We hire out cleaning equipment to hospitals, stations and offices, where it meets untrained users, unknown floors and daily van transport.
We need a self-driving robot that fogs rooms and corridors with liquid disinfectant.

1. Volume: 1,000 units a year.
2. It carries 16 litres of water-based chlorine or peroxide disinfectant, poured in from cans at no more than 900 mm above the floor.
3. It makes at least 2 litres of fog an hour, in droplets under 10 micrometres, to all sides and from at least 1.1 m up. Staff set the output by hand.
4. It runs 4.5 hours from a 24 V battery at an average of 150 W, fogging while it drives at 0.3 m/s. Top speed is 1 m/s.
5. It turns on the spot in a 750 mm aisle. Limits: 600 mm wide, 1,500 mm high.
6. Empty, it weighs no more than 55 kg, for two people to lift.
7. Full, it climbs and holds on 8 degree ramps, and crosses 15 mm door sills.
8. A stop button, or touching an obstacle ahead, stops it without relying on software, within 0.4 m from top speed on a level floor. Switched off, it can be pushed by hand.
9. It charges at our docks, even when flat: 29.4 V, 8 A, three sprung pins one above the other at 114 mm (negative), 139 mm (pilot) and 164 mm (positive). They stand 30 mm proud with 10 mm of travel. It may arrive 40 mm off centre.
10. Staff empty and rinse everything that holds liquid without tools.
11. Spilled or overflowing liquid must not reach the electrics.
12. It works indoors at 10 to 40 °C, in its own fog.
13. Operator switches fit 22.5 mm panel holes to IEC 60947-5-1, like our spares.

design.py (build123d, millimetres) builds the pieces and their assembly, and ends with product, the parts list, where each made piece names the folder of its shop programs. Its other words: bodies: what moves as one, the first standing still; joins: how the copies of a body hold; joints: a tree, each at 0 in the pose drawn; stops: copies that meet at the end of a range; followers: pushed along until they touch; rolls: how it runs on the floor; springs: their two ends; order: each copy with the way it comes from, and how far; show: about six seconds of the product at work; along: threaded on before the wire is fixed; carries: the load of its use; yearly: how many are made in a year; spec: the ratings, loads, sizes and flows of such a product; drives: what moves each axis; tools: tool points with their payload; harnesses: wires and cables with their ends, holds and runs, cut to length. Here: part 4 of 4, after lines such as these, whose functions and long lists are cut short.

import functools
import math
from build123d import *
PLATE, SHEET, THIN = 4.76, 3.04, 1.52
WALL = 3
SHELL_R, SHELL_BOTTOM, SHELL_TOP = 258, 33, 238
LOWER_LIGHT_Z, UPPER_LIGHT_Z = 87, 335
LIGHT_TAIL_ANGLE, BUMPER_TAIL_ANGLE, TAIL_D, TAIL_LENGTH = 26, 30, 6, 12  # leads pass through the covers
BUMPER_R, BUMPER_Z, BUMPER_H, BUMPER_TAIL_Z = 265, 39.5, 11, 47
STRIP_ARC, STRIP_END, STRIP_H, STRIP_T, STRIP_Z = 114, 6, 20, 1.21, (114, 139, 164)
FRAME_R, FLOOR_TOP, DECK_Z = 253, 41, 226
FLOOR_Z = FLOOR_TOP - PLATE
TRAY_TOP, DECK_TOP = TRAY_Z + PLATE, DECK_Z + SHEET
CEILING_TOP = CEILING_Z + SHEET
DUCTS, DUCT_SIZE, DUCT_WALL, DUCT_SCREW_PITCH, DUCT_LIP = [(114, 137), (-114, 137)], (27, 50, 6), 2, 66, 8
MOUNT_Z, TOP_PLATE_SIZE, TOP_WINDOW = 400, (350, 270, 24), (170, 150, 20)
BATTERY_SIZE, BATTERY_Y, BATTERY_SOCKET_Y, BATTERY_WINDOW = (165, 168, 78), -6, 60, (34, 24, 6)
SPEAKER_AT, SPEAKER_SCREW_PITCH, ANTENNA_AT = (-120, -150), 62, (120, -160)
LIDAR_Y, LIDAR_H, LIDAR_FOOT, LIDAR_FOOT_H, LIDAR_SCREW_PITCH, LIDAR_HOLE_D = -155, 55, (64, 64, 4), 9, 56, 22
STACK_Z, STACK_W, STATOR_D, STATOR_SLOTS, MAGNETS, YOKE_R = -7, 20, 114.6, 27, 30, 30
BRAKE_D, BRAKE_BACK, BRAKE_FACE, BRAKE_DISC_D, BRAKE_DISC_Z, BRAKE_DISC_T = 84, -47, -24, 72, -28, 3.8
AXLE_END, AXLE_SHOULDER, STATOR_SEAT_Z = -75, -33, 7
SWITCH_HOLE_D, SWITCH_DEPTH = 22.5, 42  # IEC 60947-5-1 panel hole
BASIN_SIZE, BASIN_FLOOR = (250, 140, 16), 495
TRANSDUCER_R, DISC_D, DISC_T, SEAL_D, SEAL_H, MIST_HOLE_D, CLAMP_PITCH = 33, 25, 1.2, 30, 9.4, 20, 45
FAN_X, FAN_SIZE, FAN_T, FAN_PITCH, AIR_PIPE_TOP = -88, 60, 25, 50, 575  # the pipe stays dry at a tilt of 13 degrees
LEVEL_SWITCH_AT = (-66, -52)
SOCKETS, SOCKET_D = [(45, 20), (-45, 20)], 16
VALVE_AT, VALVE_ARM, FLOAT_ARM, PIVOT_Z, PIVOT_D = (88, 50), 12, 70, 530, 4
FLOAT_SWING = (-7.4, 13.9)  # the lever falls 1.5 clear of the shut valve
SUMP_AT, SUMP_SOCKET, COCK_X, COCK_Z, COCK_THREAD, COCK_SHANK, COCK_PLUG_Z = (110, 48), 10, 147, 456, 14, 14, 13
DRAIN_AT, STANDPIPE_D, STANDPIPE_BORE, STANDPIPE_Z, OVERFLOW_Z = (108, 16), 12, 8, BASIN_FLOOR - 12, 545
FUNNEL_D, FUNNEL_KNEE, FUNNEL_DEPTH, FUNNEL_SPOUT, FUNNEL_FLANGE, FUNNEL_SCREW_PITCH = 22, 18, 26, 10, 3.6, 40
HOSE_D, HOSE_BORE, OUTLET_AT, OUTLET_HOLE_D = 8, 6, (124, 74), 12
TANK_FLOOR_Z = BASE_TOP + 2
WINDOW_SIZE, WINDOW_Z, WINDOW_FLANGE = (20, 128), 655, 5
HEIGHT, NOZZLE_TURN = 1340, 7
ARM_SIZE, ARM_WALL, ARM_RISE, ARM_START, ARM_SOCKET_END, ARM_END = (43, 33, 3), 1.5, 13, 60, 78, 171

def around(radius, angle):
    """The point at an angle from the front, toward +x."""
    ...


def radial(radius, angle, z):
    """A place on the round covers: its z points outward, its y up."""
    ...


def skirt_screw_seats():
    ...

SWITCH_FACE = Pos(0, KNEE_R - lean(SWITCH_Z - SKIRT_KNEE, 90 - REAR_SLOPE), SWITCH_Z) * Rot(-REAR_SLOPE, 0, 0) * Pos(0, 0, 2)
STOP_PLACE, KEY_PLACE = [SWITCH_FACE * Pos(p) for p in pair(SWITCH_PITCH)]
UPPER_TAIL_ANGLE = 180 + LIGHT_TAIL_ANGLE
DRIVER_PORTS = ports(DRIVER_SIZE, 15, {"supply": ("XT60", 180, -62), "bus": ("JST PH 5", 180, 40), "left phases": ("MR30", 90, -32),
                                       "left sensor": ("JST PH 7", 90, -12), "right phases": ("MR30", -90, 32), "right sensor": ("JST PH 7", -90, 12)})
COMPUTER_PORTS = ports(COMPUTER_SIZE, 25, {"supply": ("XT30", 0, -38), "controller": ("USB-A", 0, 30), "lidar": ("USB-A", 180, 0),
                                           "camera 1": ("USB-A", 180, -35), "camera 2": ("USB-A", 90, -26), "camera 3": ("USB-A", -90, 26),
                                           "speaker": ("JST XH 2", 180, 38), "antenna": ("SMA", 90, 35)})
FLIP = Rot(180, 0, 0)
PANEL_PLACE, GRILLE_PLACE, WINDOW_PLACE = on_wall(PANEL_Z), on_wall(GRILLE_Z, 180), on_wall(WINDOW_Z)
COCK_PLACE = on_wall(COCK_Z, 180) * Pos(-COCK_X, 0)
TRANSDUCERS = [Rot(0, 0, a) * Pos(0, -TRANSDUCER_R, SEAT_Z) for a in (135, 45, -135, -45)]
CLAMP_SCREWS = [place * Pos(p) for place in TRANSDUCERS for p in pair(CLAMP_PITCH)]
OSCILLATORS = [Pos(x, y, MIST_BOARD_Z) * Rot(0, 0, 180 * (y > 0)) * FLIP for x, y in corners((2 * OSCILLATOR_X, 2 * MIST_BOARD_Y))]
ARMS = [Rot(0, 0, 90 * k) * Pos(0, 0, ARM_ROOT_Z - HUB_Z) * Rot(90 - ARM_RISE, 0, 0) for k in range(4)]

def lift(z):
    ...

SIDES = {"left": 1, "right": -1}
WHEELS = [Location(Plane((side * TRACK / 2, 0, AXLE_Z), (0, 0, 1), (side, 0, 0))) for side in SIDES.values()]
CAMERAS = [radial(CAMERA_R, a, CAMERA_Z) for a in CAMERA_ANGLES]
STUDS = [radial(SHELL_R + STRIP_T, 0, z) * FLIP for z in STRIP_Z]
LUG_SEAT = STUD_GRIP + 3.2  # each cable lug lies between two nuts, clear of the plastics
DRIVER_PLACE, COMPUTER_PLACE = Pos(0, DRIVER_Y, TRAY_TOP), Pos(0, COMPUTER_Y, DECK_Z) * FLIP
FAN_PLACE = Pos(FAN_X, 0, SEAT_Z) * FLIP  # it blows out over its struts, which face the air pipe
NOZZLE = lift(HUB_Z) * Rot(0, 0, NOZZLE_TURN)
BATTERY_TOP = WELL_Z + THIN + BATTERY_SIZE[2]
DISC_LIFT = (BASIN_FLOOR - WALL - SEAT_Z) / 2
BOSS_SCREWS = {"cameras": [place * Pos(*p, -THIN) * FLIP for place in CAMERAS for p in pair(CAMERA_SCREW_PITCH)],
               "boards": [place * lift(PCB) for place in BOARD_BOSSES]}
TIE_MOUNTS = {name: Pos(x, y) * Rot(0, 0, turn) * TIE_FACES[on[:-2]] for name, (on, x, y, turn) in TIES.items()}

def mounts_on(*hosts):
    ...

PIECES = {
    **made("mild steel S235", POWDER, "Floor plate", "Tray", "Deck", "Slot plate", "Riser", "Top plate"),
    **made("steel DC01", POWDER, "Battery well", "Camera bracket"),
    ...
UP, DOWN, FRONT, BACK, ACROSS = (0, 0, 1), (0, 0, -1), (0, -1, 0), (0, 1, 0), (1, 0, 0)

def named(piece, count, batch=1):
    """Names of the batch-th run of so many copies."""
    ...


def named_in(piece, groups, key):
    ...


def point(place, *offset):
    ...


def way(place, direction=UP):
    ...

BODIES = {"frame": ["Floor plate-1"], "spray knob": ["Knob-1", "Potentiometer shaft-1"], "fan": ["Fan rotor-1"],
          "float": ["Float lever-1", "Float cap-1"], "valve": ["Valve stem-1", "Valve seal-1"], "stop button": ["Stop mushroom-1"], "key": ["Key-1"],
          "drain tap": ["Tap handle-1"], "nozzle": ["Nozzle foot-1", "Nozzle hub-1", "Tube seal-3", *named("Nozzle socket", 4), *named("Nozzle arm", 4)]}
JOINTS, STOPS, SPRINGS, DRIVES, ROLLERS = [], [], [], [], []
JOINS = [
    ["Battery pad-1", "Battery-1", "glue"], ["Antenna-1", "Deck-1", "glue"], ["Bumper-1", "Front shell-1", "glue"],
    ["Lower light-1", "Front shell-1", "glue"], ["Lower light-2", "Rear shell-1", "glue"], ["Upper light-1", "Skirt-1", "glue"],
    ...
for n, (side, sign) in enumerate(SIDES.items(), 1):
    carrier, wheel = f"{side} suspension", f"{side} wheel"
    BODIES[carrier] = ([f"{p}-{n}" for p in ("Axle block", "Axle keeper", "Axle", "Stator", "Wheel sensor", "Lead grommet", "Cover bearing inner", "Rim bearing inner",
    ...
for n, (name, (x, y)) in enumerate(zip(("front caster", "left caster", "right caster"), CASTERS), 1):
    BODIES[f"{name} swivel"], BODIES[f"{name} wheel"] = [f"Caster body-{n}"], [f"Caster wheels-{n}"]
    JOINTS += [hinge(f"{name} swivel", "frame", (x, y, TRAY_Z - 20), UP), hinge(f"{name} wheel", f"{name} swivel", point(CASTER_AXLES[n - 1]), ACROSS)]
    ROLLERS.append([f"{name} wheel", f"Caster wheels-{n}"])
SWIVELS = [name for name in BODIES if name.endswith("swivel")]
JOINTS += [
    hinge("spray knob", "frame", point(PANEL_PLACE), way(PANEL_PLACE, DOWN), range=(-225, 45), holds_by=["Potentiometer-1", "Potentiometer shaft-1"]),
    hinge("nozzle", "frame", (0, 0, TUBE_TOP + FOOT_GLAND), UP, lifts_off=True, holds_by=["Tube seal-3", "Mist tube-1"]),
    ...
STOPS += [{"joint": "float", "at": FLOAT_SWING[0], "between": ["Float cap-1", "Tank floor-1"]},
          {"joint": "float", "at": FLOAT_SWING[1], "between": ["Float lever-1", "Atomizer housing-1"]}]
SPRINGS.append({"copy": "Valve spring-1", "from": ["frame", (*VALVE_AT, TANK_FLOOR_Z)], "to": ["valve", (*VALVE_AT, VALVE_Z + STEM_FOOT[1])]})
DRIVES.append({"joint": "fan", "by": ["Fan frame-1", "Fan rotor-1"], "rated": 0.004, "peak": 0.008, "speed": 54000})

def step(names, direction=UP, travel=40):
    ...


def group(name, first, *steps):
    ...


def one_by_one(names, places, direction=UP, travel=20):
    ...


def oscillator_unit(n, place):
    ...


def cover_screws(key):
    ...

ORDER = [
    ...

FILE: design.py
    group("skirt", "Skirt-1", step(["Stop switch-1", "Stop mushroom-1"], way(SWITCH_FACE), 50), step(["Key switch-1", "Key-1"], way(SWITCH_FACE), 50),
          step(named("Switch nut", 2), way(SWITCH_FACE, DOWN), 50), {"put": ["Upper light-1"], "in_place": "wound"}),
    step("@skirt", UP, 130), *one_by_one(named("Skirt screw", 4), skirt_screw_seats()),
    *[group(f"transducer {n}", f"Transducer-{n}", step(f"Transducer seal-{n}")) for n in (1, 2, 3, 4)],
    *[oscillator_unit(n, place) for n, place in enumerate(OSCILLATORS, 1)],
    group("float valve", "Float lever-1", step("Float cap-1"), step("Float clevis-1", DOWN), step("Float pin-1", ACROSS)),
    group("bottom", "Bottom cover-1", step(["Power socket-1", "Signal socket-1"], DOWN), step(named("Socket nut", 2))),
    group("grille", "Air grille-1", step("Air filter-1", way(GRILLE_PLACE, DOWN))),
    group("atomizer", "Atomizer housing-1", step("@float valve", UP, 70), step(["Level switch-1", "Standpipe-1"], UP, 70),
          step("Level switch nut-1", DOWN, 100), step(mounts_on("Atomizer housing-1"), DOWN, 100),
          *[step(f"@transducer {n}", DOWN, 100) for n in (1, 2, 3, 4)], step(named("Transducer clamp", 4), DOWN, 100),
          step(named("Clamp screw", len(CLAMP_SCREWS)), DOWN, 100),
          step(["Fan frame-1", "Fan rotor-1"], DOWN, 100), step(named("Fan screw", 4), DOWN, 100),
          *[step(f"@oscillator {n}", DOWN, 150) for n in (1, 2, 3, 4)], step("Mist board-1", DOWN, 150),
          step(named_in("Boss screw", BOSS_SCREWS, "boards"), DOWN, 150),
          step("Control panel-1", way(PANEL_PLACE)), step(["Potentiometer-1", "Potentiometer shaft-1"], way(PANEL_PLACE, DOWN), 25),
          step("Potentiometer nut-1", way(PANEL_PLACE)), step("Knob-1", way(PANEL_PLACE)), step("@grille", way(GRILLE_PLACE)),
          step(["Drain tap-1", "Tap handle-1"], way(COCK_PLACE)), step("Tap nut-1", way(COCK_PLACE, DOWN), 20),
          step("@bottom", DOWN), step(named("Base screw", 4), DOWN), step("Duckbill-1", DOWN), step("Basin gasket-1")),
    step("@atomizer", UP, 70),
    step("@front cover", FRONT, 280), step("@rear cover", BACK, 280), *cover_screws("shell"), step("Hatch-1", BACK), *cover_screws("hatch"),
    group("tank bottom", "Tank floor-1", step("Vent pipe-1"), step("Valve spring-1", DOWN), step("Valve stem-1", DOWN), step("Valve seal-1"),
          step("Strainer-1")),
    group("tank", "Tank shell-1", step("Level window-1", way(WINDOW_PLACE, DOWN)), step("@tank bottom", DOWN, 240)),
    *[group(f"lid {n}", f"Tank lid-{n}", step(f"Lid seal-{n}", DOWN)) for n in (1, 2)],
    step("@tank", UP, 60), step("@lid 1"), step("@lid 2"), step("Collar-1"), step("Tube seal-1"), step("Tube seal-2"), step("Mist tube-1"),
    group("nozzle", "Nozzle hub-1", step("Nozzle foot-1", DOWN), step("Tube seal-3", DOWN),
          *one_by_one(named("Nozzle socket", 4) + named("Nozzle arm", 4), [NOZZLE * arm for arm in ARMS] * 2, UP, 30)),
    step("@nozzle"),
]


# Wiring

def header(board, ref, copy=1):
    return {"board": f"{board} board-{copy}", "ref": ref}


def end(copy, place, by="lead", **more):
    return {"on": copy, "by": by, "at": point(place), "out": way(place), "row": way(place, ACROSS), **more}


def driver(name):
    return end("Motor driver-1", DRIVER_PLACE * DRIVER_PORTS[name][1], DRIVER_PORTS[name][0])


def computer(name):
    return end("Computer-1", COMPUTER_PLACE * COMPUTER_PORTS[name][1], COMPUTER_PORTS[name][0])


def tail(copy, angle, z):
    return end(copy, radial(SHELL_R - TAIL_LENGTH, angle, z) * FLIP, pitch=1.4)


def taped(copy, place, along=BACK):
    return {"by": "tape", "on": copy, "at": point(place), "along": way(place, along)}


def service_loop(side):
    """Lets the atomizer be lifted 150 mm and unplugged."""
    return 250, (side * 85, 10, 298), (side * 80, -45, 298), (side * 40, -45, 298), (side * 42, 5, 304)


# Plug pairs at which covers, skirt and deck part from the chassis: kind, place, the way toward the chassis, and the chassis' end.
# The front cover's leads have loops, so that it is plugged while it stands 200 mm off.
PARTINGS = {"Contacts": ("MR30", (-60, -150, 150), BACK, "Charging.b"), "Front cover": ("JST SM 5", (55, -152, 152), BACK, "Front feed.b"),
            "Rear cover": ("JST SM 3", (-90, 170, 150), DOWN, "Rear feed.b"), "Upper light": ("JST SM 3", (-60, 215, 300), (-1, 0, 0), "Riser.c"),
            "Riser": ("JST SM 7", (-122, 176, 165), DOWN, "Rear feed.e"), "Switches": ("JST SM 5", (50, 218, 300), ACROSS, "Switch feed.b")}


def inline(name, side):
    by, at, out, feed = PARTINGS[name]
    return {"by": by, "at": at, "out": [side * c for c in out], "row": BACK if out[0] else ACROSS, "mates": f"{name}.a" if side > 0 else feed}


def through_duct(offset):
    return [(DUCTS[0][0], DUCTS[0][1] + offset, z) for z in (DECK_Z - 12, CEILING_TOP + DUCT_LIP)]


def wires(nets, colours, size, amps=0.05, ends="ab", first=1, onto=1):
    """Pin to pin in order; a dash leaves a pin of the first end free."""
    pins = [(pin, net) for pin, net in enumerate(nets.split(), first) if net != "-"]
    return [[net, f"{ends[0]}.{pin}", f"{ends[1]}.{k}", f"{size} {colour}", amps] for k, ((pin, net), colour) in enumerate(zip(pins, colours.split()), onto)]


TIE_HOLDS = {tie: {"tie": f"Tie mount-{n}", "at": point(place, 0, 0, 7.3), "along": way(place, ACROSS)} for n, (tie, place) in enumerate(TIE_MOUNTS.items(), 1)}


def harness(name, after, ends, runs, wires=(), holds=None, **more):
    stations = [s for run in runs for s in (run["via"] if isinstance(run, dict) else run) if isinstance(s, str)]
    ties = {tie: hold for tie, hold in TIE_HOLDS.items() if tie in stations}
    return {"name": name, "after": after, "ends": dict(zip("abcde", ends)), "holds": ties | (holds or {}), "runs": runs, "wires": list(wires), **more}


def motor_harness(n, side, sign):
    """Its loose leads are threaded through the axle of the open stator; the grommet follows, and braid and housings once the wheel is in the chassis."""
    wheel, inward = WHEELS[n - 1], Rot(0, -90, 0) * Rot(0, 0, 90)
    in_chassis = {"after": "Tie mount-1"}
    threaded = {"fitted_in_place": True, **in_chassis}
    ends = [driver(f"{side} phases") | threaded, end(f"Stator-{n}", wheel * Pos(YOKE_R - 0.2, 0, 2) * inward, pitch=2.4),
            driver(f"{side} sensor") | threaded, end(f"Wheel sensor-{n}", wheel * Pos(YOKE_R - 2.2, 0, -2.5) * inward, pitch=0.85)]
    holds = {"fork": {"at": point(wheel, 15, 0, 1), "along": DOWN},
             "grommet": {"by": f"Lead grommet-{n}", "at": point(wheel, 0, 0, AXLE_END + 2), "along": ACROSS, "after": f"Lead grommet-{n}"},
             f"{side} motor": TIE_HOLDS[f"{side} motor"] | in_chassis}
    loop = ["grommet", 150, (sign * 94, -22, 88), (sign * 106, -62, 108), (sign * 120, -88, 114), f"{side} motor"]
    runs = [["b", 15, "fork"], ["d", 14, "fork"], ["fork", 84, point(wheel, 3, 0, -2.5), point(wheel, 0, 0, -14), "grommet"],
            {"via": loop, "cover": "braid"}, [loop[-1], 50, "a"], [loop[-1], 45, "c"]]
    return harness(f"{side.title()} motor", f"Wheel sensor-{n}", ends, runs, wires("U V W", "yellow green blue", "AWG18 silicone", 6)
                   + wires("+5V GND HALL_U HALL_V HALL_W ENC_A ENC_B", "red black yellow green blue white grey", "AWG28 PTFE", ends="cd"), holds)


def brake_harness(n, side, sign):
    lead = end(f"Brake magnet-{n}", WHEELS[n - 1] * radial(BRAKE_D / 2, 90, BRAKE_BACK + 9), pitch=1.6)
    return harness(f"{side.title()} brake", "Tie mount-1", [header("Power", f"J{n + 8}"), lead],
                   [["a", 115, (sign * 90, 142, 145), f"{side} brake", 160, (sign * 158, 70, 135), (sign * 158, 28, 165), "b"]],
                   wires("VBRAKE BRAKE_LOW", "red blue", "AWG24 silicone", 0.5))


def usb(name, unit, *via):
    return harness(name.title(), "@deck", [unit, computer(name)], [["a", *via, "b"]], cables=[{"kind": "USB cable", "d": 3, "from": "a", "to": "b", "amps": 0.5}])


# Rails
#   VBAT    24 V, 27 A at peak   battery with its 30 A protection, XT60 to the power board
#   VDRIVE  24 V, 20 A at peak   30 A stop relay and 20 A fuse, XT60 to the wheel driver: 14.4 A in each motor at 12 Nm and 1 m/s; 6 A as rated
#   VMIST   24 V, 4.7 A          stop relay and 7.5 A fuse, M12 power plug to the mist board; there 2 A for each oscillator, 0.5 A for the fan
#   +24V    24 V, 2.3 A          3 A fuse and key switch; feeds the converters and, through the stop button, the relay's coil and ARMED
#   ARMED   24 V, 1 A            switched by RUN on the power board; feeds the precharge of VDRIVE and VMIST, and VBRAKE
#   PUSH    24 V, 1 A            the same 3 A fuse and the key's third position; lifts the brakes while all else is off
#   VBRAKE  24 V, 1 A            from ARMED or PUSH; 2 A fuse, a PH plug for each brake; 0.25 A once the controller has lifted them
#   +12V    12 V, 2.5 A          converter on the power board, off below 21 V: computer (and its USB lidar and cameras), light strips
#   +5V     5 V, 0.3 A           regulator on the power board: controller
#   VDOCK   29.4 V, 8 A          charging strips, 10 A fuse and charge relay, which the dock's pilot strip pulls in
# Each wheel motor has its phases (MR30) and its Hall and encoder leads (PH) on the wheel driver, which the controller commands by RS-485.
# Key, stop button and bumper each stop the driver, drop the relay and let the brakes bite, without the processor; the stop is latched.
# The bumper and the light strips hang on the controller; the knob, the level switch and the fan on the mist board.
BASIN_TAPES = {"rear tape": taped("Atomizer housing-1", Pos(-95, BASIN_SIZE[1] / 2 + WALL, 502), ACROSS),
               "side tape": taped("Atomizer housing-1", Pos(-BASIN_SIZE[0] / 2 - WALL, 0, 502))}
CHARGE_WIRES = wires("GND DOCK VDOCK", "black white red", "AWG16 silicone", 8)
DUCTS_OPEN = mounts_on("Slot plate-1")[0]  # the ducts are threaded before top frame and skirt go on
MIST_FITTED = named_in("Boss screw", BOSS_SCREWS, "boards")[0]
HARNESSES = [
    harness("Battery", "Tie mount-1", [header("Power", "J1"), end("Battery-1", Pos(0, BATTERY_SOCKET_Y, BATTERY_TOP + 10), "XT60")],
            [["a", 125, (0, 98, 172), "b"]], wires("GND VBAT", "black red", "AWG12 silicone", 27)),
    harness("Drive supply", "Tie mount-1", [header("Power", "J4") | {"keyed": "the other gender than the battery's"}, driver("supply")],
            [["a", 108, (48, 110, 158), "supply rear", 80, "supply front", 40, "b"]], wires("GND VDRIVE", "black red", "AWG12 silicone", 20)),
    harness("Drive bus", "Tie mount-1", [header("Controller", "J3"), driver("bus")],
            [{"via": ["a", 80, (-22, -25, 144), (-38, -34, 126), "b"], "cover": "twisted"}],
            wires("GND BUS_A BUS_B RUN", "black yellow green white", "AWG26")),
    harness("Controller supply", "Tie mount-1", [header("Power", "J8"), header("Controller", "J1")], [["a", 135, (-28, 80, 152), "b"]],
            wires("+12V +5V GND DOCKED UNDOCK STOP VSENSE RUN RELEASE LIVE", "yellow red black white blue orange grey green violet brown", "AWG24", 0.7)),
    *[motor_harness(n, side, sign) for n, (side, sign) in enumerate(SIDES.items(), 1)],
    *[brake_harness(n, side, sign) for n, (side, sign) in enumerate(SIDES.items(), 1)],
    harness("Computer supply", "@deck", [header("Power", "J7"), computer("supply")],
            [["a", 140, (-38, 160, 195), "computer", 65, "b"]], [["GND", "a.4", "b.1", "AWG22 black", 1.8], ["+12V", "a.1", "b.2", "AWG22 yellow", 1.8]]),  # XT30: minus on 1
    harness("Controller link", "@deck", [header("Controller", "J2"), computer("controller")], [["a", 135, (27, 48, 150), (30, 95, 175), "b"]],
            cables=[{"kind": "3x0.08 screened USB cable", "d": 3, "from": "a", "to": "b",
                     "cores": [["USB_N", "2", "2", "white", 0.01], ["USB_P", "3", "3", "green", 0.01], ["GND", "4", "4", "black", 0.01]]}]),
    usb("lidar", end("Lidar-1", Pos(0, LIDAR_Y, DECK_TOP) * FLIP, "JST GH 4"), 85, (0, -140, 204)),
    *[usb(f"camera {n}", end(f"Camera-{n}", place * lift(-5) * FLIP, "JST GH 4"), near, f"camera {n}", far)
      for n, (place, near, far) in enumerate(zip(CAMERAS, (90, 98, 98), (75, 48, 48)), 1)],
    harness("Speaker", "@deck", [computer("speaker"), end("Speaker-1", Pos(SPEAKER_AT) * radial(25, 180, DECK_Z - 8), pitch=1.4)],
            [["a", 70, "speaker", 55, "b"]], wires("SPK_P SPK_N", "red black", "AWG26", 0.8)),
    harness("Antenna", "@deck", [computer("antenna"), end("Antenna-1", Pos(ANTENNA_AT) * radial(15, 180, DECK_Z - 7))],
            [["a", 80, (105, -55, 208), "antenna", 55, "b"]], cables=[{"kind": "coax", "d": 1.8, "from": "a", "to": "b"}]),
    harness("Switch feed", DUCTS_OPEN, [header("Power", "J3"), inline("Switches", 1), header("Power", "J2")],
            [["a", 40, "fork"], ["c", 42, "fork"],
             {"via": ["fork", 90, (52, 154, 205), "duct", 205, *through_duct(15), (112, 168, 318), "switches"], "cover": "braid"}, ["switches", 50, "b"]],
            wires("+24V COIL", "red orange", "AWG22", 1.1) + wires("+24V VKEY PUSH", "red brown violet", "AWG22", 2.3, "cb", onto=3),
            {"fork": {"at": (76, 172, 160), "along": UP}}),
    harness("Switches", "Upper light-1", [inline("Switches", -1), end("Stop switch-1", STOP_PLACE * lift(-SWITCH_DEPTH) * FLIP, "spade 4.8", pitch=9),
                                          end("Key switch-1", KEY_PLACE * lift(-SWITCH_DEPTH) * FLIP, "spade 2.8", pitch=5.5)],
            [["a", 110, (-10, 205, 302), "fork"], ["fork", 90, (20, 140, 312), "b"], ["fork", 90, (-20, 140, 312), "c"]],
            wires("+24V COIL", "red orange", "AWG22", 1.1) + wires("+24V VKEY PUSH", "red brown violet", "AWG22", 2.3, "ac", 3),
            {"fork": {"at": (0, 160, 304), "along": FRONT}}),
    harness("Atomizer power", DUCTS_OPEN, [header("Power", "J5"), end("Power socket-1", Pos(*SOCKETS[0], MOUNT_Z - 12) * FLIP, "M12 power")],
            [{"via": ["a", 305, *through_duct(0), (100, 135, 322), (78, 108, 310), "power", *service_loop(1), "b"], "cover": "braid"}],
            wires("GND VMIST", "black red", "AWG18 silicone", 4.6)),
    harness("Riser", DUCTS_OPEN, [inline("Riser", -1), end("Signal socket-1", Pos(*SOCKETS[1], MOUNT_Z - 12) * FLIP, "M12 4"), inline("Upper light", 1)],
            [{"via": ["a", 125, (-118, 156, 205), (-114, 137, DECK_TOP), "fork"], "cover": "braid"},
             {"via": ["fork", 120, (-112, 115, 320), "signal", *service_loop(-1), "b"], "cover": "braid"},
             ["fork", 95, (-112, 158, 318), "upper light", 45, "c"]],
            wires("GND MIST_ON MIST_LOW MIST_RUN", "brown white blue black", "AWG26") + wires("+12V LIGHT3 GND", "red green black", "AWG26", 0.35, "ac", 5),
            {"fork": {"at": (-114, 137, 280), "along": UP}}),
    harness("Overflow", "@top frame", [{"by": "open", "at": (*OUTLET_AT, FLOOR_Z - 12), "out": UP},
                                       end("Drain funnel-1", Pos(*DRAIN_AT, MOUNT_Z - SHEET - FUNNEL_DEPTH) * FLIP, "fitting")],
            [["a", 15, "outlet", 412, (122, 82, 130), *through_duct(-16), (113, 98, 322), (109, 40, 334), "b"]],
            holds={"outlet": {"by": "Outlet grommet-1", "at": (*OUTLET_AT, FLOOR_TOP - 2), "along": UP}},
            cables=[{"kind": "PU hose 8 mm", "d": HOSE_D, "from": "a", "to": "b"}]),
    harness("Drain", "Tap nut-1", [end("Atomizer housing-1", Pos(*SUMP_AT, BASIN_FLOOR - WALL) * FLIP, "fitting"),
                                   end("Drain tap-1", COCK_PLACE * lift(-COCK_SHANK) * FLIP, "fitting")],
            [["a", 110, (116, 56, 464), (136, 84, 455), "b"]], cables=[{"kind": "PU hose 8 mm", "d": HOSE_D, "from": "a", "to": "b"}]),
    harness("Upper light", "Upper light-1", [inline("Upper light", -1), tail("Upper light-1", UPPER_TAIL_ANGLE, UPPER_LIGHT_Z)],
            [["a", 160, (-22, 212, 305), (-40, 198, 318), (-92, 198, 330), "b"]], wires("+12V LIGHT3 GND", "red green black", "AWG26", 0.35)),
    harness("Charging", "Tie mount-1", [header("Power", "J6"), inline("Contacts", 1)],
            [["a", 90, (-60, 112, 148), "charge rear", 80, "charge middle", 120, "charge front", 38, "b"]], CHARGE_WIRES),
    harness("Contacts", "Contact nut-1", [inline("Contacts", -1), *[{"on": f"Contact stud-{n}", "by": "ring M4", "at": point(place, 0, 0, LUG_SEAT),
                                                                     "out": (-1, 0, 0), "row": BACK} for n, place in enumerate(STUDS, 1)]],
            [["a", 300, (-55, -190, 152), (-20, -180, 170), (-35, -135, 180), (-100, -150, 178), (-122, -190, 155), "fork"],
             *[["fork", 75, stud] for stud in "bcd"]],
            [[*wire[:2], f"{stud}.1", *wire[3:]] for wire, stud in zip(CHARGE_WIRES, "bcd")], {"fork": {"at": (-70, -225, STRIP_Z[1]), "along": ACROSS}}),
    harness("Front feed", "Tie mount-1", [header("Controller", "J4"), inline("Front cover", 1)], [["a", 105, (34, -45, 148), "bumper", 40, "b"]],
            wires("+12V LIGHT1 GND BUMP GND", "red green black white black", "AWG26", 0.2)),
    harness("Front cover", "Bumper-1", [inline("Front cover", -1), tail("Lower light-1", LIGHT_TAIL_ANGLE, LOWER_LIGHT_Z),
                                        tail("Bumper-1", BUMPER_TAIL_ANGLE, BUMPER_TAIL_Z)],
            [{"via": ["a", 320, (50, -195, 155), (15, -180, 168), (30, -132, 176), (85, -140, 180), (100, -200, 185), "tape"], "cover": "braid"},
             ["tape", 65, (*around(236, LIGHT_TAIL_ANGLE), 100), "b"], ["tape", 100, (*around(236, BUMPER_TAIL_ANGLE), 65), "c"]],
            wires("+12V LIGHT1 GND", "red green black", "AWG26", 0.2) + wires("BUMP GND", "white black", "AWG26", ends="ac", first=4),
            {"tape": taped("Front shell-1", radial(SHELL_R - WALL - 1.6, 28, 135))}),
    harness("Rear feed", "Tie mount-1", [header("Controller", "J5"), inline("Rear cover", 1), header("Controller", "J6"),
                                         header("Controller", "J7") | {"keyed": "blue housing"}, inline("Riser", 1)],
            [["a", 75, (-44, 32, 138), "rear light"], ["d", 100, (-48, 24, 146), "rear light"], ["c", 120, (-52, 16, 152), "rear light"],
             ["rear light", 85, (-68, 98, 124), "rear cover"], ["rear cover", 60, "b"], ["rear cover", 85, "e"]],
            wires("+12V LIGHT2 GND", "red green black", "AWG26", 0.2) + wires("GND MIST_ON MIST_LOW MIST_RUN", "brown white blue black", "AWG26", ends="ce")
            + wires("+12V LIGHT3 GND", "red green black", "AWG26", 0.35, "de", onto=5)),
    harness("Rear cover", "Lower light-2", [inline("Rear cover", -1), tail("Lower light-2", UPPER_TAIL_ANGLE, LOWER_LIGHT_Z)],
            [["a", 145, (-100, 195, 205), "tape", 65, (*around(236, UPPER_TAIL_ANGLE), 100), "b"]],
            wires("+12V LIGHT2 GND", "red green black", "AWG26", 0.2), {"tape": taped("Rear shell-1", radial(SHELL_R - WALL - 1.4, 208, 135))}),
    *[harness(f"Transducer {n}", MIST_FITTED, [header("Oscillator", "J2", n), end(f"Transducer-{n}", place * lift(DISC_LIFT - DISC_T / 2) * FLIP, pitch=4)],
              [["a", length, f"transducer {n}", 65, point(place, 0, -14, -14), "b"]], wires("VCC PIEZO", "red yellow", "AWG22 silicone", 1))
      for n, (place, length) in enumerate(zip(TRANSDUCERS, (80, 125, 125, 80)), 1)],

    *[harness(f"Oscillator {n}", MIST_FITTED, [header("Mist", f"J{n + 2}"), header("Oscillator", "J1", n)], [["a", *via, "b"]],
              wires(f"GND VOSC{n}>VCC LEVEL", "black red white", "AWG24", 1.1), BASIN_TAPES if n == 4 else None)
      for n, via in enumerate(([155, (70, 84, 494), (140, 86, 492)], [150, (45, 78, 480), (80, 40, 480), "oscillator", 150, (80, -95, 484)],
                               [80, (-60, 104, 500)], [85, (-45, 82, 500), "rear tape", 110, (-132, 72, 500), "side tape", 145, (-134, -95, 494)]), 1)],
    harness("Fan", MIST_FITTED, [header("Mist", "J7"), end("Fan frame-1", FAN_PLACE * Pos(15, 0) * radial(FAN_SIZE / 2, 0, 4), pitch=1.4)],
            [["a", 105, (-58, 85, 490), "b"]], wires("VFAN FAN_LOW", "red black", "AWG26", 0.25)),
    harness("Level", MIST_FITTED, [header("Mist", "J8"), end("Level switch-1", Pos(*LEVEL_SWITCH_AT, BASIN_FLOOR - 12) * FLIP, pitch=1.4)],
            [["a", 65, "level", 150, (-42, 0, 460), (-58, -40, 460), "b"]], wires("WET GND", "black black", "AWG26")),
    harness("Knob", "Knob-1", [header("Mist", "J9"), end("Potentiometer-1", PANEL_PLACE * Pos(0, -13, -WALL - 8) * FLIP, "solder", pitch=5)],
            [["a", 65, "knob rear", 135, (3, 0, 470), "knob front", 70, "b"]], wires("GND KNOB +5V", "black white red", "AWG26")),
    harness("Mist supply", "Knob-1", [header("Mist", "J1"), end("Power socket-1", Pos(*SOCKETS[0], MOUNT_Z + 10), pitch=4)],
            [["a", 190, (10, 100, 470), (50, 60, 440), "b"]], wires("GND VMIST", "black red", "AWG18 silicone", 4.6)),
    harness("Mist signals", "Knob-1", [header("Mist", "J2"), end("Signal socket-1", Pos(*SOCKETS[1], MOUNT_Z + 10), pitch=2)],
            [{"via": ["a", 210, (-5, 115, 460), (-45, 65, 435), "b"], "cover": "braid"}],
            wires("GND MIST_ON MIST_LOW MIST_RUN", "brown white blue black", "AWG26")),
]
product = {
    "name": "Mobile disinfection spray robot",
    "yearly": 1000,
    "pieces": PIECES,
    "bodies": BODIES,
    "joins": JOINS,
    "joints": JOINTS,
    "stops": STOPS,
    "springs": SPRINGS,
    "followers": [{"joint": "valve", "between": ["Valve stem-1", "Float lever-1"], "toward": -1}],
    "drives": DRIVES,
    "rolls": {"along": FRONT, "wheels": ROLLERS},
    "tools": [{"on": "Tank floor-1", "at": (0, 0, WINDOW_Z), "payload_kg": 16}],
    "carries": [{"on": ["Tank floor-1"], "newtons": 160}],
    "harnesses": HARNESSES,
    "order": ORDER,
    "show": [
        {"move": {"key": 90, "spray knob": -200}, "seconds": 0.7},
        {"light": True, "seconds": 0.3},
        {"move": {"spray knob": 30, "float": FLOAT_SWING[1], "fan": 720}, "seconds": 0.8},
        {"move": {"roll": 600, "float": 0, "fan": 2880}, "seconds": 2},
        {"move": {"roll": 500, "fan": 3600, **dict.fromkeys(SWIVELS, 180)}, "seconds": 0.7},
        {"move": {"roll": 0, "fan": 5400}, "seconds": 1.7},
        {"move": {"stop button": 4}, "seconds": 0.3},
    ],
    "spec": {"size": [2 * BUMPER_R, None, HEIGHT], "grams": 48400, "volts": 24, "watts": 150, "run_hours": 4.5,
             "flows": [{"of": "air", "bar": 0.0005, "in": (FAN_X, 0, BASIN_FLOOR), "out": point(NOZZLE * ARMS[0], 0, 0, ARM_END - 10), "bore": 8},
                       {"of": "water", "bar": 0.02, "in": (*VALVE_AT, TANK_FLOOR_Z + 15), "out": (VALVE_AT[0] + 15, VALVE_AT[1], PIVOT_Z),
                        "open": {"float": FLOAT_SWING[1]}, "shut": {"float": 0}, "bore": 1.5}]},
}
